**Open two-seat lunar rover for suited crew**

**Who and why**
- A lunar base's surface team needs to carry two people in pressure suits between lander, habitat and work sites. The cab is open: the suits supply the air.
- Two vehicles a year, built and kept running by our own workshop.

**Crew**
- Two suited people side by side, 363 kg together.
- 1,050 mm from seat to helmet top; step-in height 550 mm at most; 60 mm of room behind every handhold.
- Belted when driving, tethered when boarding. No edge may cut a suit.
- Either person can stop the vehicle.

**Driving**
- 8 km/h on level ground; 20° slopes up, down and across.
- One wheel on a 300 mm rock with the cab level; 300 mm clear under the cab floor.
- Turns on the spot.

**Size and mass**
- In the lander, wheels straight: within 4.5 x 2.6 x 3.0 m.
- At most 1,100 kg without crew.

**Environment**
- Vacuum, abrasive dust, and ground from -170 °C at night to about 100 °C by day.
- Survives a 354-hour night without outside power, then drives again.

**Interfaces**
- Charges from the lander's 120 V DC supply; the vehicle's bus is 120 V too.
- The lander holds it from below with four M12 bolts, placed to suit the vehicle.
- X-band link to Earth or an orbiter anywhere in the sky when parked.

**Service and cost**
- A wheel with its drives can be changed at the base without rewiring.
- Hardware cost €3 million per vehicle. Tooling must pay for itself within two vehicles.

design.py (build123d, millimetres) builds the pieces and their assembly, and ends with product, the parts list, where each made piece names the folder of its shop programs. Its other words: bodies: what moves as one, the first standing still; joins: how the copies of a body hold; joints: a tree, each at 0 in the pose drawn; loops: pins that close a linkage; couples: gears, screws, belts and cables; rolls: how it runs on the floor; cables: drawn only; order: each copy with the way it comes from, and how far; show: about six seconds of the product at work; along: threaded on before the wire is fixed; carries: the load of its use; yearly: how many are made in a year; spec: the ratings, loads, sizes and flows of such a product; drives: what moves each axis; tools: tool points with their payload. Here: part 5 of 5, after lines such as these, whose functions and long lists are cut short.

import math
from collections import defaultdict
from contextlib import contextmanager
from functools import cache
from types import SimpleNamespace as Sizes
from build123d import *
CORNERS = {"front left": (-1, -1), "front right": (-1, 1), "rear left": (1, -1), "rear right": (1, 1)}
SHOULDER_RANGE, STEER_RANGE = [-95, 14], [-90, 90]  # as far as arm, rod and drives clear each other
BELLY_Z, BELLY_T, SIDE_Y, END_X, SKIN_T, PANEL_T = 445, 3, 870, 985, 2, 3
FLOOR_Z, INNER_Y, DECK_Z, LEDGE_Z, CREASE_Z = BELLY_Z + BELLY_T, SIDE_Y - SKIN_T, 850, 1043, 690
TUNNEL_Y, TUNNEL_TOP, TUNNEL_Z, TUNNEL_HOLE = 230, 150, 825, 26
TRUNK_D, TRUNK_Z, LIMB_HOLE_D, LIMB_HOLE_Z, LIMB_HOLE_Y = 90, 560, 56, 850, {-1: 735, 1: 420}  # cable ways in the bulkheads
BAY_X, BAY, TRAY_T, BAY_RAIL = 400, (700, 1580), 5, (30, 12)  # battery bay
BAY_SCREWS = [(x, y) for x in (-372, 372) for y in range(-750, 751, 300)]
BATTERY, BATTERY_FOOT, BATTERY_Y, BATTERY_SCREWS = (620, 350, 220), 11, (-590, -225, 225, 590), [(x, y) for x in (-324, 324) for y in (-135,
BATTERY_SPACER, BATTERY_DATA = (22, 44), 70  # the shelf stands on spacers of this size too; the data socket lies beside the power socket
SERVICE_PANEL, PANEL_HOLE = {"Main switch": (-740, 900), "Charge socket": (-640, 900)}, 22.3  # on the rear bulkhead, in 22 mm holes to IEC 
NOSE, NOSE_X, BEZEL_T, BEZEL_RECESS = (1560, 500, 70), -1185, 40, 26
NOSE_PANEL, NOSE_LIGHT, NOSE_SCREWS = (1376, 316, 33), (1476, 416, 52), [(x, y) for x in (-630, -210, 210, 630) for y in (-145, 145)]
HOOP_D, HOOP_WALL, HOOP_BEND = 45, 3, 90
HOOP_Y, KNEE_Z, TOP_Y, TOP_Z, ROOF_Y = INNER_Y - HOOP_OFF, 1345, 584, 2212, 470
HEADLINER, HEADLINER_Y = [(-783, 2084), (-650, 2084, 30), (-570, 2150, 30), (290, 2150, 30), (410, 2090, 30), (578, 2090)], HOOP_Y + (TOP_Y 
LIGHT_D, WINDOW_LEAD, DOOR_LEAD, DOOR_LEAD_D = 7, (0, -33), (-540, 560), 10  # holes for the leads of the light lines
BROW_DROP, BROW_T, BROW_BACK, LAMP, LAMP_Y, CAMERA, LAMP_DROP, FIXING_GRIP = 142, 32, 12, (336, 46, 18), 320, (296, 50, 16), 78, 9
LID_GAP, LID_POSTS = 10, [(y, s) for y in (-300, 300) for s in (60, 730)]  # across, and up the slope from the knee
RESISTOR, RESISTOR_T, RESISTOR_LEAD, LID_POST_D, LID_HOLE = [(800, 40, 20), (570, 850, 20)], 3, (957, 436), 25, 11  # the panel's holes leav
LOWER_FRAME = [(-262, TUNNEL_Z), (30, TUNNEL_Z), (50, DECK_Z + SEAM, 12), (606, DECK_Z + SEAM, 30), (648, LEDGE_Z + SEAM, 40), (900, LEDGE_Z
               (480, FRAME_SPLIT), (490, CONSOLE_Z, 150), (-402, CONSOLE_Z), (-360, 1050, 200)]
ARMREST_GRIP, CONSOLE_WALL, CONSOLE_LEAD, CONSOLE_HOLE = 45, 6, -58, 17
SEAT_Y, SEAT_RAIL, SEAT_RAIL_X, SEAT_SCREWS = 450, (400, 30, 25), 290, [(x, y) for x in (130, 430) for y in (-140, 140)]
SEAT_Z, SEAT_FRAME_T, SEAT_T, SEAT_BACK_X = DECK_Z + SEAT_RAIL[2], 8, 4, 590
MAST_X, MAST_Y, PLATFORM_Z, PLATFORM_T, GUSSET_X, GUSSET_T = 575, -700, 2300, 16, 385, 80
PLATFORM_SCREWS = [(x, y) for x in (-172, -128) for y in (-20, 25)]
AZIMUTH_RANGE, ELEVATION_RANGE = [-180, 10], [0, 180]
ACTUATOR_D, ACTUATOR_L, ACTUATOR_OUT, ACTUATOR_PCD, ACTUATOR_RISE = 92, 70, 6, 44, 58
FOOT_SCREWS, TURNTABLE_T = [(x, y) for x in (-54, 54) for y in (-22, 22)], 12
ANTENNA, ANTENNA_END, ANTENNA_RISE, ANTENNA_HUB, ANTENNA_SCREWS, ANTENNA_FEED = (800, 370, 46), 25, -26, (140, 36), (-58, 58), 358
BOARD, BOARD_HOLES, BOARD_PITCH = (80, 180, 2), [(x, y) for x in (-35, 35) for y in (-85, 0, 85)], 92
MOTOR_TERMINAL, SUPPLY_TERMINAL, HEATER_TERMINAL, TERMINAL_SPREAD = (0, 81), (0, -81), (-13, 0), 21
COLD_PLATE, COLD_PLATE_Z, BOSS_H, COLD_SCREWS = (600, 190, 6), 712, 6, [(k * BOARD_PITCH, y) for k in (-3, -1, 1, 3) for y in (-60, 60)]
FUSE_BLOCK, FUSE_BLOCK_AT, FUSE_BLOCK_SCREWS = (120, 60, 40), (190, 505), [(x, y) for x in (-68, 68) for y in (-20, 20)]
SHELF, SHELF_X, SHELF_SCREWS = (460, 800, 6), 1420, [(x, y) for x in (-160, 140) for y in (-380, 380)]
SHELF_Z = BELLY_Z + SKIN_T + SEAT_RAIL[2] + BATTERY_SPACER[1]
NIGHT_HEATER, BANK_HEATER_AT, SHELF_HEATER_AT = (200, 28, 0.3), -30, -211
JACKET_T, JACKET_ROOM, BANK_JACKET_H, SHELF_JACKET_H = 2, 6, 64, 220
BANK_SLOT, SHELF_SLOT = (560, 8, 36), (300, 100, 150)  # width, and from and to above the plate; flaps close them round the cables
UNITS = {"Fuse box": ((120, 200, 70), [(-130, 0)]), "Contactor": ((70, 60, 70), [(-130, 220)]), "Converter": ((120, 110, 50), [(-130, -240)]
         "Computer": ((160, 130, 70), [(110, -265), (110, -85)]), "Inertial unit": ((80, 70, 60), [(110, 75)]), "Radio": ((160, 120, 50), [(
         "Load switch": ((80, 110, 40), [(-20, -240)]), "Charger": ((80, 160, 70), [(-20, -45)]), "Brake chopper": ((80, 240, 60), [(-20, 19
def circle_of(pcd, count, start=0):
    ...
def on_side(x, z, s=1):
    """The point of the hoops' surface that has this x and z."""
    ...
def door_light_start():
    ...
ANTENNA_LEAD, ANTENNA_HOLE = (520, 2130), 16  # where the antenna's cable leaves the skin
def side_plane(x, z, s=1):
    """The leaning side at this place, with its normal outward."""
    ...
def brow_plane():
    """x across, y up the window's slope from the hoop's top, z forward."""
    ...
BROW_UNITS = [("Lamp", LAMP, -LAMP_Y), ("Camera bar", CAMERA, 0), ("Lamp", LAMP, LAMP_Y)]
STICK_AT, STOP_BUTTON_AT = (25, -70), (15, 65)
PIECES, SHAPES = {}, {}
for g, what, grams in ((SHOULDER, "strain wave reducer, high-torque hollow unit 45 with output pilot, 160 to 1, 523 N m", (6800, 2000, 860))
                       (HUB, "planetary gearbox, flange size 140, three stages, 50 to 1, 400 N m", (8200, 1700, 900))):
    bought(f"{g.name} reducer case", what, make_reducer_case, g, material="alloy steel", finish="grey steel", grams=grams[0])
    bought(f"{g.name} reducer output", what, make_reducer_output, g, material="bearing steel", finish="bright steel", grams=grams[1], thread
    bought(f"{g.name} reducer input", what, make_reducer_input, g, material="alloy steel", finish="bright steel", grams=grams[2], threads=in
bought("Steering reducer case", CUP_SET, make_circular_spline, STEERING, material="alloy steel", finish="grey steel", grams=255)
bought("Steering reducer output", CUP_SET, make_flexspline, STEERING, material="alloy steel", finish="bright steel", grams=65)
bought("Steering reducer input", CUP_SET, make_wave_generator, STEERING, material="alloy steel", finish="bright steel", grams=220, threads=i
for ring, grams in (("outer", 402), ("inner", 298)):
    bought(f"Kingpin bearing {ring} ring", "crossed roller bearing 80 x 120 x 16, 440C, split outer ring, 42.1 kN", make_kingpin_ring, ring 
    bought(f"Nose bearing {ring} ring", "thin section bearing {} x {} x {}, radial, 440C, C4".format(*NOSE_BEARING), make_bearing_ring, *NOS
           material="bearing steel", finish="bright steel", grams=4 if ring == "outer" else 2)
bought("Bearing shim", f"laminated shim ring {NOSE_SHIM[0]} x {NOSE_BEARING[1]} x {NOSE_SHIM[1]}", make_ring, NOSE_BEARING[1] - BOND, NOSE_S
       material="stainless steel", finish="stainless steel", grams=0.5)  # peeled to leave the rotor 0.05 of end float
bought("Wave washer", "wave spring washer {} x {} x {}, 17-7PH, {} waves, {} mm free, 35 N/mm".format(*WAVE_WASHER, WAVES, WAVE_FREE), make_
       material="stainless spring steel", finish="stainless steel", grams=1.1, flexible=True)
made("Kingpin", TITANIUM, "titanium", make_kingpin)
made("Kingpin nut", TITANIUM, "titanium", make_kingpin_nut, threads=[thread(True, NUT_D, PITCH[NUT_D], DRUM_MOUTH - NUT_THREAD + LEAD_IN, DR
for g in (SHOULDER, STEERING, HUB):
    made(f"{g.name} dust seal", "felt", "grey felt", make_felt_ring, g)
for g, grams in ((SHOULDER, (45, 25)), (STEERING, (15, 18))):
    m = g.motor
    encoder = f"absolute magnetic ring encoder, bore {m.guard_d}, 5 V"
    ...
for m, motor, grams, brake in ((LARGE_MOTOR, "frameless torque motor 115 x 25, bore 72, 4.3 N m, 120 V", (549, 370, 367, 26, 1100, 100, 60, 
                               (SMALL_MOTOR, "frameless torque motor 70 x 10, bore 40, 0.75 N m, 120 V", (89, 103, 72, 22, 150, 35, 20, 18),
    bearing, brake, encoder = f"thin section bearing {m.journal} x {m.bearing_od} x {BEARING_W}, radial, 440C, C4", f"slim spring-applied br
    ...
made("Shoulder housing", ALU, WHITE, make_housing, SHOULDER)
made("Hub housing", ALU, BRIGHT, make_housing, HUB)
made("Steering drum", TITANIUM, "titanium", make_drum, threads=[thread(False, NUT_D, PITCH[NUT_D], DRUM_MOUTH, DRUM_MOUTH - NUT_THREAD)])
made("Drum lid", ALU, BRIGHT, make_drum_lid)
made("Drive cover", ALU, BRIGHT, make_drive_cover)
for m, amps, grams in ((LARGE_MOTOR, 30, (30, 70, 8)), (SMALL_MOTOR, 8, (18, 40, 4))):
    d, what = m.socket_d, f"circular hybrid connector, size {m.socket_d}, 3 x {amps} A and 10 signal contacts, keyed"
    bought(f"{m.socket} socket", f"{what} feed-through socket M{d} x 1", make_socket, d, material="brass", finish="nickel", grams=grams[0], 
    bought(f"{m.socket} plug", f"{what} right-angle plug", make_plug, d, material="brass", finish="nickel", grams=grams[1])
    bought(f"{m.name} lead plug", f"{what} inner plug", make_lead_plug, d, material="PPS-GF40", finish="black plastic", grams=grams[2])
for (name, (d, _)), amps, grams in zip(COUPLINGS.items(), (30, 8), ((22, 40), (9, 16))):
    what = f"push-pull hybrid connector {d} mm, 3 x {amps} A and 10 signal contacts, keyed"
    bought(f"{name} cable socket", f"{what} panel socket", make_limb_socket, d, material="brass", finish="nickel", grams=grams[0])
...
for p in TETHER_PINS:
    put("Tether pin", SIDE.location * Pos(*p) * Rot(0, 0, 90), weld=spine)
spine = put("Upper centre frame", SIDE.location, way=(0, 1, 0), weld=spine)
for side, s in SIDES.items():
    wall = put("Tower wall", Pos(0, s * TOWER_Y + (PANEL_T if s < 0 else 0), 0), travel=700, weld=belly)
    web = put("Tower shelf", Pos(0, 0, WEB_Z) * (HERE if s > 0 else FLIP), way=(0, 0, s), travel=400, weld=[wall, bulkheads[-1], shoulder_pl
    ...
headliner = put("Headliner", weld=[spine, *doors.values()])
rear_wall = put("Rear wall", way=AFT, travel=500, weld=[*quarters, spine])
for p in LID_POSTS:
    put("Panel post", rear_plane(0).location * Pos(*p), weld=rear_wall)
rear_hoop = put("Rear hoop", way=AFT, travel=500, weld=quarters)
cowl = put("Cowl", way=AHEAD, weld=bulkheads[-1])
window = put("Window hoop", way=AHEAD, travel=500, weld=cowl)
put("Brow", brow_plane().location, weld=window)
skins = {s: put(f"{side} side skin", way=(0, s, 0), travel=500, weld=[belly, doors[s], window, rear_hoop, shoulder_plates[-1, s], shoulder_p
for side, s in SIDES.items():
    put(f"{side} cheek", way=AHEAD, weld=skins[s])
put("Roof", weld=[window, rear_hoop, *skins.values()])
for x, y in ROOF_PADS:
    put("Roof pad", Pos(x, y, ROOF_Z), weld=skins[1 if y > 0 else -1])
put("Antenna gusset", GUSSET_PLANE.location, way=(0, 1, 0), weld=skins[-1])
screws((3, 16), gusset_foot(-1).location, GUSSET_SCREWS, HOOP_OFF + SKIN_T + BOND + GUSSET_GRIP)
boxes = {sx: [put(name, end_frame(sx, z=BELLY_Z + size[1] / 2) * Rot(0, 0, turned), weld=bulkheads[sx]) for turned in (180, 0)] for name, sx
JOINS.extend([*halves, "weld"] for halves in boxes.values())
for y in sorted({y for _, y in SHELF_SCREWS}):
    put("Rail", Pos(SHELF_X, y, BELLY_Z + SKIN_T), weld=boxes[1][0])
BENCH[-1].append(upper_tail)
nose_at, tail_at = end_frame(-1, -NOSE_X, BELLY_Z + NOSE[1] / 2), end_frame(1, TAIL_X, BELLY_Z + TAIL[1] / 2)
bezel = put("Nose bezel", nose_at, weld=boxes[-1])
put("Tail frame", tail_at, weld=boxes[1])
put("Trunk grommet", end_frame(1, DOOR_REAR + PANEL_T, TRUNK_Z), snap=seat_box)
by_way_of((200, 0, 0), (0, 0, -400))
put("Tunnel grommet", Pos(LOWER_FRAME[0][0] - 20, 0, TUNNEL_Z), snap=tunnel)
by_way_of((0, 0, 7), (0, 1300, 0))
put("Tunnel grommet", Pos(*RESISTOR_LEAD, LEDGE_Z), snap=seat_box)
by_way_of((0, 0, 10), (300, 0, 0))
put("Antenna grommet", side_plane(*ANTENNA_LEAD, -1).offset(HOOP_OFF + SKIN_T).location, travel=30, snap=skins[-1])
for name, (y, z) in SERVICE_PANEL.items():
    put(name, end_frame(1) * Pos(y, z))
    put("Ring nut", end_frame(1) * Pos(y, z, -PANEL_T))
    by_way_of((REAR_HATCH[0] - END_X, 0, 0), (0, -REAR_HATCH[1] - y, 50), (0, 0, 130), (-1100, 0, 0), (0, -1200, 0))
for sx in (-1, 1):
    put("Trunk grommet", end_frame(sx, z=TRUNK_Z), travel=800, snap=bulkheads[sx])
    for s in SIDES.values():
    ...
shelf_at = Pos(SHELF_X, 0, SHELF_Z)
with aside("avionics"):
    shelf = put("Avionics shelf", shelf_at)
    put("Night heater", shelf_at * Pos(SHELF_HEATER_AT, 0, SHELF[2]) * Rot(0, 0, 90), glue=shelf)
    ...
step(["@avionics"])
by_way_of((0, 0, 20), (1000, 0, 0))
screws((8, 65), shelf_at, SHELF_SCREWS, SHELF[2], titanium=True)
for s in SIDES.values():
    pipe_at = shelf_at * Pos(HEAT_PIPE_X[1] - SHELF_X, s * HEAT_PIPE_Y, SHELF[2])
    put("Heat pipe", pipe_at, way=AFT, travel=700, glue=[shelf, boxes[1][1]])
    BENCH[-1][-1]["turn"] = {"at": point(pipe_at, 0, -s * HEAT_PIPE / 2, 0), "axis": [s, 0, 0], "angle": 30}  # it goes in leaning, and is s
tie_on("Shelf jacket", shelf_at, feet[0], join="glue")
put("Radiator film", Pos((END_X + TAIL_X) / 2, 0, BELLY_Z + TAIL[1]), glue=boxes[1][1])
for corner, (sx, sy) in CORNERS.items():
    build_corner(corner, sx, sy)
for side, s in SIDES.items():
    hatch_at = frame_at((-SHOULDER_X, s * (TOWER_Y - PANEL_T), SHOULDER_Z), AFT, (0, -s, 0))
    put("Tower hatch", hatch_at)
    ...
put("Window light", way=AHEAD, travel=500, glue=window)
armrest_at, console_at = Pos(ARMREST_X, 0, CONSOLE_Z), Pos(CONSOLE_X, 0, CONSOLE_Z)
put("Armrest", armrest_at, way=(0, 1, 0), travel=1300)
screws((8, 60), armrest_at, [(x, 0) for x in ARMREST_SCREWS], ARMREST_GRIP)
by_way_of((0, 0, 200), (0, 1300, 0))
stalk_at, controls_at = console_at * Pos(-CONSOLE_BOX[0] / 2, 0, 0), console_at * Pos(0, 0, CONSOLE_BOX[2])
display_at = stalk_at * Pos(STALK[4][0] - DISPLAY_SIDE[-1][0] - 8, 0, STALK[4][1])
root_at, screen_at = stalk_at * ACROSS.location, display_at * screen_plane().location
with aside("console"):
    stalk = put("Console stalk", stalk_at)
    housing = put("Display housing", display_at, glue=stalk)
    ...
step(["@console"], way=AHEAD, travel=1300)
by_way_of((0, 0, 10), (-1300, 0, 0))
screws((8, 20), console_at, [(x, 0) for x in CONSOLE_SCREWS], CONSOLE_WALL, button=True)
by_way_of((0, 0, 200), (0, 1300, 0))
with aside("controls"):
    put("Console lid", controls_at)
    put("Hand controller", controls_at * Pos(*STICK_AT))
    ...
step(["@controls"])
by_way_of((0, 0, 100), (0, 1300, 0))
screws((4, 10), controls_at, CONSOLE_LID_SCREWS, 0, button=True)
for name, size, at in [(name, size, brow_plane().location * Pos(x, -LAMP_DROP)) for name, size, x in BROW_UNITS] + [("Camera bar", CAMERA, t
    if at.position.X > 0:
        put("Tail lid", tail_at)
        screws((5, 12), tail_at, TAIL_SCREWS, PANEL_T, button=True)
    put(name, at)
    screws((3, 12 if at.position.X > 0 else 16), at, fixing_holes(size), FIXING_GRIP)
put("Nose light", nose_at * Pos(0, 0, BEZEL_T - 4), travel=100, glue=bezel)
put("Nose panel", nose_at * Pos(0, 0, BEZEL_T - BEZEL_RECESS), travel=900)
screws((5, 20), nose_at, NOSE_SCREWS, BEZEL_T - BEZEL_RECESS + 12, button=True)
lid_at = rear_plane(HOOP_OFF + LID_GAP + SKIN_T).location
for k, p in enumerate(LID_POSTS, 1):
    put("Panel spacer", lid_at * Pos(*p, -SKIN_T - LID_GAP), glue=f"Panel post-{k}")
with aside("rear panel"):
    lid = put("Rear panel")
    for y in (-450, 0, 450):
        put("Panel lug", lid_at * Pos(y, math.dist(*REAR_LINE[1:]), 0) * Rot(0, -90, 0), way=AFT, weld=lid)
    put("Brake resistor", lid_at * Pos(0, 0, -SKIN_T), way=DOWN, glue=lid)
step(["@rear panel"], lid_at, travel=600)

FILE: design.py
screws((8, 25), lid_at, LID_POSTS, 0, button=True)

# ---- Antenna
platform_at = Pos(MAST_X, MAST_Y, PLATFORM_Z)
azimuth_at = platform_at * Pos(0, 0, PLATFORM_T)
table_at = azimuth_at * Pos(0, 0, OUTPUT_TOP)
elevation_at = table_at * frame_at((0, -ACTUATOR_L / 2, TURNTABLE_T + ACTUATOR_RISE), AHEAD, (0, 1, 0))
antenna_hub_at = elevation_at * Pos(0, 0, OUTPUT_TOP)
antenna_at = frame_at(point(antenna_hub_at, -ANTENNA[2] / 2, ANTENNA_RISE, ANTENNA_HUB[1] + ANTENNA[0] / 2), (0, -1, 0), AHEAD)
actuators = {name: [copy_of(f"{name} actuator case", at, fixed), copy_of(f"{name} actuator output", at, moving)]
             for name, at, fixed, moving in (("Azimuth", azimuth_at, "frame", "antenna head"), ("Elevation", elevation_at, "antenna head", "antenna"))}
with aside("antenna base"):
    put("Antenna platform", platform_at)
    step(actuators["Azimuth"])
    screws((6, 25), platform_at, circle_of(70, 6), 0, way=-1)
step(["@antenna base"])
screws((6, 25), platform_at, PLATFORM_SCREWS, PLATFORM_T)
put("Antenna turntable", table_at, "antenna head")
screws((5, 16), table_at, circle_of(ACTUATOR_PCD, 4, 45), 6, "antenna head")
with aside("antenna"):
    step(actuators["Elevation"])
    put("Antenna hub", antenna_hub_at, "antenna")
    screws((5, 25), antenna_hub_at, circle_of(ACTUATOR_PCD, 4, 45), 15, "antenna")
    put("Antenna array", antenna_at, "antenna", DOWN, glue=put("Antenna back", antenna_at, "antenna", AHEAD))
    screws((6, 35), antenna_hub_at, [(0, y) for y in ANTENNA_SCREWS], ANTENNA_HUB[1] + ANTENNA_END, "antenna")
step(["@antenna"])
screws((5, 20), table_at, FOOT_SCREWS, TURNTABLE_T + 10, "antenna head", button=True)
hinge("antenna azimuth", "frame", "antenna head", azimuth_at, UP, range=AZIMUTH_RANGE)
hinge("antenna elevation", "antenna head", "antenna", elevation_at, (0, -1, 0), range=ELEVATION_RANGE)
DRIVES.extend({"joint": f"antenna {name.lower()}", "by": pair, "rated": 24, "peak": 54, "speed": 10, "brake": True} for name, pair in actuators.items())

# ---- Batteries go in last, from below. They are plugged in under the belly, dead while the main switch is off, and their leads fold into loops as the tray rises
tray_at = Pos(BAY_X, 0, BELLY_Z)
with aside("batteries"):
    put("Battery tray", tray_at)
    for y in BATTERY_Y:
        step([copy_of("Battery spacer", tray_at * Pos(u, y + v)) for u, v in BATTERY_SCREWS])
        pack_at = tray_at * Pos(0, y, BATTERY_SPACER[1])
        put("Battery pack", pack_at)
        screws((5, 60), pack_at, BATTERY_SCREWS, BATTERY_FOOT, titanium=True)
step(["@batteries"], way=DOWN, travel=290)
screws((8, 20), tray_at, BAY_SCREWS, -TRAY_T, way=-1)


# ---- Harness in the body
def port(name, x, y, k=0):
    """A connector on top of a unit on the avionics shelf."""
    size, places = UNITS[name]
    return point(shelf_at, places[k][0] + x, places[k][1] + y, SHELF[2] + size[2])


def jumper(d, a, b, rise=70, **look):
    cable(d, (a, UP), (((a[0] + b[0]) / 2, (a[1] + b[1]) / 2, max(a[2], b[2]) + rise), (b[0] - a[0], b[1] - a[1], 0)), (b, DOWN), **look)


def off_shelf(start, z=0):
    """From a unit in the tail out through the slot in the shelf's jacket."""
    (x, y, _), slot, level = start, SHELF_X - SHELF[0] / 2 - JACKET_ROOM, SHELF_Z + sum(SHELF_SLOT[1:]) / 2 + z / 2
    return [(start, UP), ((x - 45, 0.85 * y, level), (-1, -y / 300, 0)), ((slot, 0.45 * y, level), (-1, -y / 400, -0.2))]


def backwards(stations):
    return [(p, -Vector(way)) for p, way in stations[::-1]]


def trunk(start, y, z, to):
    """From a unit in the tail, under the rear servo bank, between the batteries and into the tunnel."""
    return [*off_shelf(start, z), ((END_X + 55, y, TRUNK_Z + z), AHEAD), ((to, y, TRUNK_Z + z), AHEAD)]


POWER, PALE = {"finish": "#e2711d plastic"}, {"finish": "#f1f2f5 plastic"}
for y, lane, z in zip(BATTERY_Y, (-28, -10, 10, 28), (-14, -28, -28, -14)):
    s = math.copysign(1, y)
    cable(10, ((BAY_X + BATTERY[0] / 2 + 25, y, TRUNK_Z), AFT), ((790, y, TRUNK_Z + 70), UP), ((820, y - 60 * s, TRUNK_Z + 165), (0.4, -s, 0)), ((870 + abs(lane), y - 120 * s, TRUNK_Z + 70), (0.2, -0.3 * s, -1)),
          *backwards(trunk(port("Fuse box", 5, 1.5 * lane), lane, z, END_X - 15)), **POWER)
    cable(4, ((BAY_X + BATTERY[0] / 2 + 25, y + BATTERY_DATA, TRUNK_Z), AFT), ((830, y + BATTERY_DATA - 50 * s, TRUNK_Z + z - 10), (0.3, -s, 0)),
          *backwards(trunk(port("Computer", -50, z - 25, int(s > 0)), 36 * s, z + 24, END_X - 15)))  # the pack's management unit
for (y, z), end, d, rise in zip(SERVICE_PANEL.values(), (port("Fuse box", -10, -60), port("Charger", 0, -60)), (4, 7), (6, -4)):
    cable(d, ((END_X - 30, y, z), AHEAD), ((END_X - 80, y + 70, z - 15 + rise), (0, 1, -0.2)), ((END_X, 16 - LIMB_HOLE_Y[1], LIMB_HOLE_Z + rise), AFT), ((1110, -330, 760 + rise), (0.5, 1, -0.7)), *backwards(off_shelf(end)))
jumper(7, port("Charger", 0, 30), port("Fuse box", 30, -15), **POWER)
jumper(7, port("Contactor", 20, 18), port("Brake chopper", 10, 60), **POWER)
jumper(5, port("Converter", -20, 10), port("Load switch", 10, 10), 50)
jumper(4, port("Computer", -50, 50), port("Load switch", 20, 40), 40)
jumper(4, port("Computer", -50, -20, 1), port("Charger", 10, -20), 40)
jumper(10, port("Fuse box", 20, 70), port("Contactor", 20, 0), **POWER)
jumper(3, port("Converter", 0, 40), port("Contactor", 0, 20), 130)  # coil
jumper(5, port("Fuse box", -40, -80), point(shelf_at, *SHELF_SCREWS[0], SHELF[2] + 4), 50, finish="copper")  # bonding strap to the chassis
jumper(6, port("Fuse box", 30, -70), port("Converter", 30, 20), **POWER)
for k, (name, copy) in enumerate((("Computer", 0), ("Computer", 1), ("Inertial unit", 0), ("Radio", 0))):
    jumper(5, port("Load switch", 28, 15 * k - 40), port(name, -28, 0, copy), 60 + 15 * k)
    if k:
        jumper(4, port("Computer", 20 * k, 30), port(name, 25, 0, copy), 45 + 15 * k)
jumper(2, port("Converter", -50, 45), point(shelf_at, SHELF_HEATER_AT, 5 - NIGHT_HEATER[0] / 2, SHELF[2] + NIGHT_HEATER[2]), 30)
for sx in (-1, 1):  # the servo banks' night heaters
    edge, start = BANK_HEATER_AT - NIGHT_HEATER[1] / 2, port("Converter", -50, 15 * sx)
    cable(2, *(trunk(start, 0, -12, -END_X - 5) if sx < 0 else [*off_shelf(start), ((END_X + 70, 0, TRUNK_Z + 25), AHEAD)]),
          *(("frame", bank_frame(sx), *station) for station in (((0, -COLD_PLATE[1] / 2 - JACKET_ROOM, 14), (0, 1, 0)), ((0, edge + 2, COLD_PLATE[2] + NIGHT_HEATER[2]), (0, 1, -0.5)))))
(x, y), mat_at = RESISTOR_LEAD, lid_at * Pos(RESISTOR_LEAD[1], RESISTOR[0][1] + 20, -SKIN_T - RESISTOR_T)
cable(7, *off_shelf(port("Brake chopper", 10, 100)), ((1110, 330, 760), (-0.5, 1, 0.7)), ((END_X, y, LIMB_HOLE_Z), AHEAD), ((x - 15, y, LIMB_HOLE_Z + 60), UP), ((x, y, LEDGE_Z), UP),
      ("frame", mat_at, (0, -50, -22), (0, 1, 0)), ("frame", mat_at, (0, 0, 0), (0, 1, 1)), **PALE)
cable(4, (port("Computer", 40, 45, 1), UP), (point(tail_at, 0, 0, -55), AFT), (point(tail_at, 0, 0, PANEL_T), AFT))
for s in SIDES.values():
    x, y, z = END_X + FUSE_BLOCK[2], s * FUSE_BLOCK_AT[0], FUSE_BLOCK_AT[1]
    cable(10, *off_shelf(port("Contactor", 8 * s - 16, 18)), ((1110, 50 + 95 * s, 565), (-0.5, s - 0.3, -0.6)), ((x, y, z), AHEAD), **POWER)
    cable(10, *trunk(port("Contactor", 8 * s - 16, -10), 25 * s, 6, -END_X - 5), ((-x - 70, 110 * s, (TRUNK_Z + z) / 2), (0, s, -0.3)), ((-x, y, z), AFT), **POWER)
for sx in (-1, 1):
    for k in range(6):  # each board has its own fuse and feed; data and the stop line loop from board to board
        x, y, z = terminal(sx, k, SUPPLY_TERMINAL)
        cable(7, ((x, math.copysign(FUSE_BLOCK_AT[0], y) + 40 * (k % 3 - 1), FUSE_BLOCK_AT[1] + FUSE_BLOCK[1] / 2), UP), ((x, y, z), UP), **POWER)
        branch = terminal(sx, k, (sx * HEATER_TERMINAL[0], HEATER_TERMINAL[1]))  # the limb cable's cores for heater and sensor have a plug of their own
        cable(3, (branch, (sx, 0, 0)), ((x + 22 * sx, y - 7 * sx, COLD_PLATE_Z + MOTOR_TERMINAL[1] / 2), UP), (terminal(sx, k, MOTOR_TERMINAL), (-sx, 0, 0)))
        if k < 5:
            cable(5, ((x, y + TERMINAL_SPREAD, z), DOWN), ((x + 12 * sx, y + BOARD_PITCH / 2, z - 28), (0, 1, 0)), ((x, y + BOARD_PITCH - TERMINAL_SPREAD, z), UP))
x, y, z = terminal(1, 0, SUPPLY_TERMINAL)
y -= TERMINAL_SPREAD
for s, d, rear, front in ((1, 5, port("Computer", -70, -40), port("Computer", -70, -40, 1)), (-1, 4, port("Contactor", -25, 0), port("Contactor", -25, -22))):  # data, and the stop line
    cable(d, *off_shelf(rear), ((x + 50, s * y, z - 50), AHEAD), ((x, s * y, z), UP))
    cable(d, *trunk(front, -10 * s, -4, -END_X - 5), ((-END_X - 45, -100 * s, TRUNK_Z), (0, -s, 0)), ((-x, s * y, z), UP))
for k, (source, end, way) in enumerate(((port("Computer", -70, 20, 1), point(console_at, STICK_AT[0] - 8, STICK_AT[1] + 8, 45), (1, -1, 0)),
                                        (port("Computer", -70, 40, 1), point(screen_at, 0, -54, -12), UP),
                                        (port("Contactor", 0, -20), point(console_at, STOP_BUTTON_AT[0] - 19, STOP_BUTTON_AT[1], 32), AFT))):
    y, foot = 5 * (k - 1), LOWER_FRAME[0][0] - 20
    up_stalk = [(point(console_at, -78, 0, 42), (-1, 0, 0.5)), (point(stalk_at, -110, 0, 122), (-1, 0, 0.8)), (point(stalk_at, -235, 0, 222), (-1, 0, 0.75)), (point(display_at, 0, 0, 0), UP)] if k == 1 else []
    cable(4, *trunk(source, y, 26, foot + 120), ((foot, y, TUNNEL_Z - 20), UP), ((LOWER_FRAME[-1][0] - 8, y, LOWER_FRAME[-1][1]), (-0.3, 0, 1)), (point(console_at, CONSOLE_LEAD + (2 if y else -2.5), y / 2, 3), UP), *up_stalk, (end, way))
for k, (name, size, at) in enumerate(BROW_UNITS):  # through the nose, a tower and a front pillar to the brow
    s, shift = (1 if at < 0 else -1), (0 if at else 8)
    back = brow_plane().location * Pos(at, -LAMP_DROP)
    source = port("Load switch", -25, 30 - 20 * k) if at else port("Computer", -70, 0)
    cable(4, *trunk(source, s * (12 + shift), 18, -END_X - 5), ((-END_X - 110, s * 150, TRUNK_Z + 20 + shift), (0, s, 0)),
          ((-END_X - 60, s * (LIMB_HOLE_Y[-1] - 50), LIMB_HOLE_Z - 30 + shift), (0, s, 0.6)), ((-END_X, s * (LIMB_HOLE_Y[-1] + 16), LIMB_HOLE_Z + shift), AFT),
          ((-890, s * (815 + shift), 975), (0.6, 0.4 * s, 1)), ((-815, s * (836 + shift), LEDGE_Z), (0.2, 0, 1)), ((-965, s * (838 + shift), KNEE_Z), UP),
          (tuple(on_side(-900 + shift, 1580, s)), (0.35, -0.3 * s, 1)), (tuple(on_side(-730 + shift, 2060, s)), (0.35, -0.3 * s, 1)), ((-700 + shift, s * 520, 2125), (0, -s, 0)),
          (point(back, 0, 0, -BROW_BACK - 14), heading(back, UP)), (point(back, 0, 0, 0), heading(back, UP)))
cable(3, *trunk(port("Load switch", -25, -30), 0, 8, -END_X - 5), (point(nose_at, 0, -NOSE_LIGHT[1] / 2, 0), AHEAD), (point(nose_at, 0, -NOSE_LIGHT[1] / 2, BEZEL_T - 4), AHEAD))
on_brow = lambda p, way: ("frame", brow_plane().location, p, way)
cable(2, on_brow((0, 4 - LAMP_DROP, 0), DOWN), on_brow((0, 4 - LAMP_DROP, -24), DOWN), on_brow((*WINDOW_LEAD, -24), UP), on_brow((*WINDOW_LEAD, 18), UP), on_brow((0, -LIGHT_D / 2, (HOOP_D + LIGHT_D) / 2), (0, 1, 0)))
for s in SIDES.values():
    x, y, z = door_light_start()
    cable(2, on_brow((-s * LAMP_Y, 4 - LAMP_DROP, 0), DOWN), on_brow((-s * LAMP_Y, 4 - LAMP_DROP, -26), DOWN), ((-610, s * 500, 2180), (1, s, 0)),
          ((DOOR_LEAD[0], s * DOOR_LEAD[1], HEADLINER[2][1]), DOWN), ((DOOR_LEAD[0], s * (y - 30), z - 17), (0, s, 0)), ((DOOR_LEAD[0], s * (y - 6), z - 9), (0.3, s, 1)), ((x, s * y, z), AFT))
outlet = side_plane(*ANTENNA_LEAD, -1).location
for (d, start), (u, v) in zip(((5, port("Radio", -60, -30)), (3.5, port("Load switch", -25, -45)), (3.5, port("Computer", -70, -55))), circle_of(5, 3)):  # the antenna's feed; supply and data of its actuators
    cable(d, *off_shelf(start), ((1115, -300, 750 + v), (-0.3, -1, 0.6)), ((END_X, u - LIMB_HOLE_Y[1] - 16, LIMB_HOLE_Z + v), AHEAD), ((925 + u, -790, 930 + v), (0, -1, 0.5)), ((905 + u, v - 838, 1000), (-0.3, 0, 1)),
          ((760 + u, v - 840, KNEE_Z), (-0.35, 0.1, 1)), (tuple(on_side(540, 1960, -1) + Vector(u, v)), (-0.33, 0.3, 1)), (point(outlet, u, v, 24), heading(outlet, UP)),
          (point(platform_at, u, v, -30), UP), (point(azimuth_at, u, v, 0), UP), **PALE)
cable(4, *(("antenna head", table_at, *station) for station in (((0, 0, 0), (0, -0.5, 1)), ((0, -16, 8), (0, -1, 0)), ((0, -36, 8), (0, -1, 0)), ((0, -50, 31), UP))), **PALE)
cable(4, ("antenna", antenna_hub_at, (0, 0, 0), UP), ("antenna", antenna_hub_at, (0, 0, ANTENNA_HUB[1] + ANTENNA_END), UP), ("antenna", antenna_at, (ANTENNA_FEED, -ANTENNA_RISE, 0), DOWN), **PALE)


def every(joint, value):
    return {f"{corner} {joint}": value(*signs) if callable(value) else value for corner, signs in CORNERS.items()}

def copies(name):
    return [at * SHAPES[name]() for at in PLACES[name]]


if __name__ == "__main__":
    assembly = Compound(children=[
        *copies("Shoulder reducer case"),  # Shoulder reducer case
        *copies("Shoulder reducer output"),  # Shoulder reducer output
        *copies("Shoulder reducer input"),  # Shoulder reducer input
        *copies("Hub reducer case"),  # Hub reducer case
        *copies("Hub reducer output"),  # Hub reducer output
        *copies("Hub reducer input"),  # Hub reducer input
        *copies("Steering reducer case"),  # Steering reducer case
        *copies("Steering reducer output"),  # Steering reducer output
        *copies("Steering reducer input"),  # Steering reducer input
        *copies("Kingpin bearing outer ring"),  # Kingpin bearing outer ring
        *copies("Nose bearing outer ring"),  # Nose bearing outer ring
        *copies("Kingpin bearing inner ring"),  # Kingpin bearing inner ring
        *copies("Nose bearing inner ring"),  # Nose bearing inner ring
        *copies("Bearing shim"),  # Bearing shim
        *copies("Wave washer"),  # Wave washer
        *copies("Kingpin"),  # Kingpin
        *copies("Kingpin nut"),  # Kingpin nut
        *copies("Shoulder dust seal"),  # Shoulder dust seal
        *copies("Steering dust seal"),  # Steering dust seal
        *copies("Hub dust seal"),  # Hub dust seal
        *copies("Large guard tube"),  # Large guard tube
        *copies("Large guard bush"),  # Large guard bush
        *copies("Shoulder joint encoder head"),  # Shoulder joint encoder head
        *copies("Shoulder joint encoder ring"),  # Shoulder joint encoder ring
        *copies("Small guard tube"),  # Small guard tube
        *copies("Small guard bush"),  # Small guard bush
        *copies("Steering joint encoder head"),  # Steering joint encoder head
        *copies("Steering joint encoder ring"),  # Steering joint encoder ring
        *copies("Large stator"),  # Large stator
        *copies("Large windings"),  # Large windings
        *copies("Large rotor"),  # Large rotor
        *copies("Large bearing outer ring"),  # Large bearing outer ring
        *copies("Large bearing inner ring"),  # Large bearing inner ring
        *copies("Large brake body"),  # Large brake body
        *copies("Large brake disc"),  # Large brake disc
        *copies("Large encoder head"),  # Large encoder head
        *copies("Large encoder ring"),  # Large encoder ring
        *copies("Large rotor shaft"),  # Large rotor shaft
        *copies("Large end shield"),  # Large end shield
        *copies("Large drive heater"),  # Large drive heater
        *copies("Small stator"),  # Small stator
        *copies("Small windings"),  # Small windings
        *copies("Small rotor"),  # Small rotor
        *copies("Small bearing outer ring"),  # Small bearing outer ring
        *copies("Small bearing inner ring"),  # Small bearing inner ring
        *copies("Small brake body"),  # Small brake body
        *copies("Small brake disc"),  # Small brake disc
        *copies("Small encoder head"),  # Small encoder head
        *copies("Small encoder ring"),  # Small encoder ring
        *copies("Small rotor shaft"),  # Small rotor shaft
        *copies("Small end shield"),  # Small end shield
        *copies("Small drive heater"),  # Small drive heater
        *copies("Shoulder housing"),  # Shoulder housing
        *copies("Hub housing"),  # Hub housing
        *copies("Steering drum"),  # Steering drum
        *copies("Drum lid"),  # Drum lid
        *copies("Drive cover"),  # Drive cover
        *copies("Drive socket"),  # Drive socket
        *copies("Drive plug"),  # Drive plug
        *copies("Large lead plug"),  # Large lead plug
        *copies("Steering socket"),  # Steering socket
        *copies("Steering plug"),  # Steering plug
        *copies("Small lead plug"),  # Small lead plug
        *copies("Hub cable socket"),  # Hub cable socket
        *copies("Hub cable plug"),  # Hub cable plug
        *copies("Steering cable socket"),  # Steering cable socket
        *copies("Steering cable plug"),  # Steering cable plug
        *copies("Guard flange"),  # Guard flange
        *copies("Coupling bracket"),  # Coupling bracket
        *copies("Blanking plug"),  # Blanking plug
        *copies("Arm"),  # Arm
        *copies("Shoulder cap"),  # Shoulder cap
        *copies("Knuckle strap"),  # Knuckle strap
        *copies("Knuckle horn A"),  # Knuckle horn A
        *copies("Knuckle horn B"),  # Knuckle horn B
        *copies("Knuckle pin"),  # Knuckle pin
        *copies("Pin cap"),  # Pin cap
        *copies("Upper rod"),  # Upper rod
        *copies("Rod insert"),  # Rod insert
        *copies("Front shoulder collar"),  # Front shoulder collar
        *copies("Rear shoulder collar"),  # Rear shoulder collar
        *copies("Rod bracket"),  # Rod bracket
        *copies("Leg"),  # Leg
        *copies("Leg head"),  # Leg head
        *copies("Inner fender"),  # Inner fender
        *copies("Outer fender"),  # Outer fender
        *copies("Fender strap"),  # Fender strap
        *copies("Leg cover"),  # Leg cover
        *copies("Fender plate"),  # Fender plate
        *copies("Hub hood"),  # Hub hood
        *copies("Knuckle bush"),  # Knuckle bush
        *copies("Rod end"),  # Rod end
        *copies("Rod end ball"),  # Rod end ball
        *copies("Rod spacer"),  # Rod spacer
        *copies("Set screw"),  # Set screw
        *copies("Lock screw"),  # Lock screw
        *copies("Cable saddle"),  # Cable saddle
        *copies("Cable tie"),  # Cable tie
        *copies("Thin nut M12"),  # Thin nut M12
        *copies("Rod pin"),  # Rod pin
        *copies("Washer M10"),  # Washer M10
        *copies("Lock nut M10"),  # Lock nut M10
        *copies("Dowel"),  # Dowel
        *copies("Bracket dowel"),  # Bracket dowel
        *copies("Wheel flange"),  # Wheel flange
        *copies("Wheel disc"),  # Wheel disc
        *copies("Wheel cap"),  # Wheel cap
        *copies("Face ring"),  # Face ring
        *copies("Spring ring"),  # Spring ring
        *copies("Rim carrier"),  # Rim carrier
        *copies("Stop rim"),  # Stop rim
        *copies("Rim bumper"),  # Rim bumper
        *copies("Inner tread band"),  # Inner tread band
        *copies("Tread core"),  # Tread core
        *copies("Outer tread band"),  # Outer tread band
        *copies("Tread"),  # Tread
        *copies("Tread splice"),  # Tread splice
        *copies("Inner tread splice"),  # Inner tread splice
        *copies("Outer wheel cable"),  # Outer wheel cable
        *copies("Cross wheel cable"),  # Cross wheel cable
        *copies("Counter wheel cable"),  # Counter wheel cable
        *copies("Belly plate"),  # Belly plate
        *copies("Step grating"),  # Step grating
        *copies("Front bulkhead"),  # Front bulkhead
        *copies("Rear bulkhead"),  # Rear bulkhead
        *copies("Trunk grommet"),  # Trunk grommet
        *copies("Limb grommet"),  # Limb grommet
        *copies("Lead grommet"),  # Lead grommet
        *copies("Tunnel grommet"),  # Tunnel grommet
        *copies("Antenna grommet"),  # Antenna grommet
        *copies("Console grommet"),  # Console grommet
        *copies("Shoulder plate"),  # Shoulder plate
        *copies("Hold-down block"),  # Hold-down block
        *copies("Tower shelf"),  # Tower shelf
        *copies("Cross web"),  # Cross web
        *copies("Tunnel"),  # Tunnel
        *copies("Seat box"),  # Seat box
        *copies("Tower wall"),  # Tower wall
        *copies("Tower hatch"),  # Tower hatch
        *copies("Bay rail"),  # Bay rail
        *copies("Battery tray"),  # Battery tray
        *copies("Nose half"),  # Nose half
        *copies("Nose bezel"),  # Nose bezel
        *copies("Nose panel"),  # Nose panel
        *copies("Tail half"),  # Tail half
        *copies("Tail frame"),  # Tail frame
        *copies("Tail lid"),  # Tail lid
        *copies("Lower cove"),  # Lower cove
        *copies("Upper cove"),  # Upper cove
        *copies("Left door hoop"),  # Left door hoop
        *copies("Left side skin"),  # Left side skin
        *copies("Left tower"),  # Left tower
        *copies("Left cheek"),  # Left cheek
        *copies("Left pillar liner"),  # Left pillar liner
        *copies("Left quarter liner"),  # Left quarter liner
        *copies("Left door light"),  # Left door light
        *copies("Right door hoop"),  # Right door hoop
        *copies("Right side skin"),  # Right side skin
        *copies("Right tower"),  # Right tower
        *copies("Right cheek"),  # Right cheek
        *copies("Right pillar liner"),  # Right pillar liner
        *copies("Right quarter liner"),  # Right quarter liner
        *copies("Right door light"),  # Right door light
        *copies("Window hoop"),  # Window hoop
        *copies("Rear hoop"),  # Rear hoop
        *copies("Grab handle"),  # Grab handle
        *copies("Pillar pad"),  # Pillar pad
        *copies("Cowl"),  # Cowl
        *copies("Roof"),  # Roof
        *copies("Roof pad"),  # Roof pad
        *copies("Headliner"),  # Headliner
        *copies("Rear wall"),  # Rear wall
        *copies("Rear panel"),  # Rear panel
        *copies("Panel post"),  # Panel post
        *copies("Panel spacer"),  # Panel spacer
        *copies("Brake resistor"),  # Brake resistor
        *copies("Panel lug"),  # Panel lug
        *copies("Brow"),  # Brow
        *copies("Lamp"),  # Lamp
        *copies("Camera bar"),  # Camera bar
        *copies("Window light"),  # Window light
        *copies("Nose light"),  # Nose light
        *copies("Lower centre frame"),  # Lower centre frame
        *copies("Upper centre frame"),  # Upper centre frame
        *copies("Tether pin"),  # Tether pin
        *copies("Armrest"),  # Armrest
        *copies("Console box"),  # Console box
        *copies("Console lid"),  # Console lid
        *copies("Insert M6"),  # Insert M6
        *copies("Insert M4"),  # Insert M4
        *copies("Console stalk"),  # Console stalk
        *copies("Display housing"),  # Display housing
        *copies("Display"),  # Display
        *copies("Hand controller"),  # Hand controller
        *copies("Stop button"),  # Stop button
        *copies("Stop contacts"),  # Stop contacts
        *copies("Main switch"),  # Main switch
        *copies("Charge socket"),  # Charge socket
        *copies("Ring nut"),  # Ring nut
        *copies("Rail"),  # Rail
        *copies("Seat frame"),  # Seat frame
        *copies("Seat rib"),  # Seat rib
        *copies("Seat pan"),  # Seat pan
        *copies("Seat back"),  # Seat back
        *copies("Belt reel"),  # Belt reel
        *copies("Belt buckle"),  # Belt buckle
        *copies("Antenna gusset"),  # Antenna gusset
        *copies("Antenna platform"),  # Antenna platform
        *copies("Antenna turntable"),  # Antenna turntable
        *copies("Antenna hub"),  # Antenna hub
        *copies("Antenna back"),  # Antenna back
        *copies("Antenna array"),  # Antenna array
        *copies("Azimuth actuator case"),  # Azimuth actuator case
        *copies("Azimuth actuator output"),  # Azimuth actuator output
        *copies("Elevation actuator case"),  # Elevation actuator case
        *copies("Elevation actuator output"),  # Elevation actuator output
        *copies("Servo board"),  # Servo board
        *copies("Cold plate"),  # Cold plate
        *copies("Thermal pad"),  # Thermal pad
        *copies("Avionics shelf"),  # Avionics shelf
        *copies("Battery pack"),  # Battery pack
        *copies("Battery spacer"),  # Battery spacer
        *copies("Shelf spacer"),  # Shelf spacer
        *copies("Bank spacer"),  # Bank spacer
        *copies("Shelf jacket"),  # Shelf jacket
        *copies("Bank jacket"),  # Bank jacket
        *copies("Night heater"),  # Night heater
        *copies("Heat switch"),  # Heat switch
        *copies("Corner fuse block"),  # Corner fuse block
        *copies("Heat pipe"),  # Heat pipe
        *copies("Radiator film"),  # Radiator film
        *copies("Fuse box"),  # Fuse box
        *copies("Contactor"),  # Contactor
        *copies("Converter"),  # Converter
        *copies("Computer"),  # Computer
        *copies("Inertial unit"),  # Inertial unit
        *copies("Radio"),  # Radio
        *copies("Load switch"),  # Load switch
        *copies("Charger"),  # Charger
        *copies("Brake chopper"),  # Brake chopper
        *copies("Cap screw M3x16"),  # Cap screw M3x16
        *copies("Cap screw M3x8"),  # Cap screw M3x8
        *copies("Titanium screw M3x25"),  # Titanium screw M3x25
        *copies("Cap screw M5x10"),  # Cap screw M5x10
        *copies("Titanium screw M8x65"),  # Titanium screw M8x65
        *copies("Cap screw M6x25"),  # Cap screw M6x25
        *copies("Cap screw M4x40"),  # Cap screw M4x40
        *copies("Cap screw M5x25"),  # Cap screw M5x25
        *copies("Cap screw M8x25"),  # Cap screw M8x25
        *copies("Cap screw M10x60"),  # Cap screw M10x60
        *copies("Cap screw M8x35"),  # Cap screw M8x35
        *copies("Cap screw M6x20"),  # Cap screw M6x20
        *copies("Cap screw M10x30"),  # Cap screw M10x30
        *copies("Cap screw M6x35"),  # Cap screw M6x35
        *copies("Button screw M5x35"),  # Button screw M5x35
        *copies("Button screw M5x16"),  # Button screw M5x16
        *copies("Button screw M8x30"),  # Button screw M8x30
        *copies("Cap screw M6x30"),  # Cap screw M6x30
        *copies("Cap screw M4x16"),  # Cap screw M4x16
        *copies("Cap screw M6x16"),  # Cap screw M6x16
        *copies("Cap screw M3x25"),  # Cap screw M3x25
        *copies("Cap screw M3x30"),  # Cap screw M3x30
        *copies("Button screw M4x12"),  # Button screw M4x12
        *copies("Cap screw M10x35"),  # Cap screw M10x35
        *copies("Button screw M8x20"),  # Button screw M8x20
        *copies("Button screw M10x20"),  # Button screw M10x20
        *copies("Button screw M3x6"),  # Button screw M3x6
        *copies("Cap screw M10x40"),  # Cap screw M10x40
        *copies("Button screw M6x12"),  # Button screw M6x12
        *copies("Cap screw M8x60"),  # Cap screw M8x60
        *copies("Button screw M4x10"),  # Button screw M4x10
        *copies("Button screw M5x12"),  # Button screw M5x12
        *copies("Cap screw M3x12"),  # Cap screw M3x12
        *copies("Button screw M5x20"),  # Button screw M5x20
        *copies("Button screw M8x25"),  # Button screw M8x25
        *copies("Cap screw M5x16"),  # Cap screw M5x16
        *copies("Titanium screw M5x60"),  # Titanium screw M5x60
        *copies("Cap screw M8x20"),  # Cap screw M8x20
    ])

product = {
    "name": "Two-seat lunar rover",
    "yearly": 2,
    "pieces": PIECES,
    "bodies": BODIES,
    "joins": JOINS,
    "joints": sorted(JOINTS, key=lambda j: ["frame", "arm", "knuckle", "leg", "head"].index(j["on"].split()[-1])),
    "loops": LOOPS,
    "couples": COUPLES,
    # On Earth the shoulders cannot carry the cab, and it rests on stands.
    "drives": DRIVES,

    # Main switch: through the fuse box it closes each pack's own contactor; when it is off, nothing outside the packs is live.
    # Charging: 120 V, 17 A, from the lander or a solar station through the charge socket and the charger to the fuse box.
    # Drive bus: 120 V, 100 A, from the four packs through the fuse box and the contactor to the brake chopper and the four corner fuse blocks,
    #   and from there by one lead to each servo board: 40 A for a hub (28 A at its peak), 20 A for a shoulder, 6 A for a steering drive. On each board the brake and the heater have a 1 A fuse each.
    #   The chopper lies on the drives' side of the contactor. When the packs are full, cold or cut off, it sends the 2 kW of a descent to the resistor on the rear panel (19 A).
    # Service bus: 28 V, 21 A, from the converter to the three night heaters and the load switch, which works computers, inertial unit, radio, antenna actuators, lamps and light lines.
    #   For the night the main switch stays on: a computer parks the drives and sets the load switch's timer, which turns all its loads off until dawn.
    #   Each pack's management unit has a CAN cable to a computer, which shows its state and limits charger and regeneration by it.
    #   Both cameras, the display and the hand controller take supply and data from a computer.
    # Each servo board makes its own 12 V, 5 V and 3.3 V and hangs on a computer's CAN bus, which the last board of each bank terminates.
    # Each shoulder, steering and hub drive has one servo board and one hybrid cable for its phases, brake coil, heater, temperature sensor and encoders, which share one RS-485 pair.
    #   The drives soak cold at night; a board moves its drive only when the heater (120 V, 0.5 A at most) has brought it above -40 C.
    #   Cables that pass a guard tube are threaded on the bench; a wheel unit is unplugged under the shoulder cap.
    # The antenna's supply, data and feed pass through the hollow shafts of its two actuators.
    # Stop button, two contacts on 28 V: one drops the contactor. The other, wired on from the contactor's terminals, drops the relay on every servo board,
    #   which opens the brake coil and the gate drivers' supply. So all brakes close, whatever the motors feed back and whatever the software does.
    "cables": CABLES,
    "order": BENCH[0],
    "rolls": {"along": [-1, 0, 0], "wheels": TREADS},
    "tools": [{"on": f"Seat pan-{k + 1}", "at": [SEAT_RAIL_X, s * SEAT_Y, SEAT_Z + SEAT_FRAME_T + SEAT_T], "payload_kg": 182} for k, s in enumerate(SIDES.values())],
    "carries": [{"on": ["Seat pan-1", "Seat pan-2"], "newtons": 590}],  # two suited people, 363 kg, on the Moon
    "show": [{"light": True, "seconds": 0.3},
             {"move": {"roll": 1200}, "seconds": 1.8},
             {"move": {**every("steering", lambda sx, sy: -57 * sx * sy), "antenna elevation": 100}, "seconds": 1.2},
             {"move": {**every("steering", 0), "antenna azimuth": -110}, "seconds": 1.2},
             *({"move": {**every("shoulder", 0), f"{corner} shoulder": SHOULDER_RANGE[1]}, "seconds": 0.6} for corner in CORNERS),
             {"move": every("shoulder", 0), "seconds": 0.5}],
    "spec": {"grams": 925000, "size": [4000, 2300, 2600], "volts": 120},
}
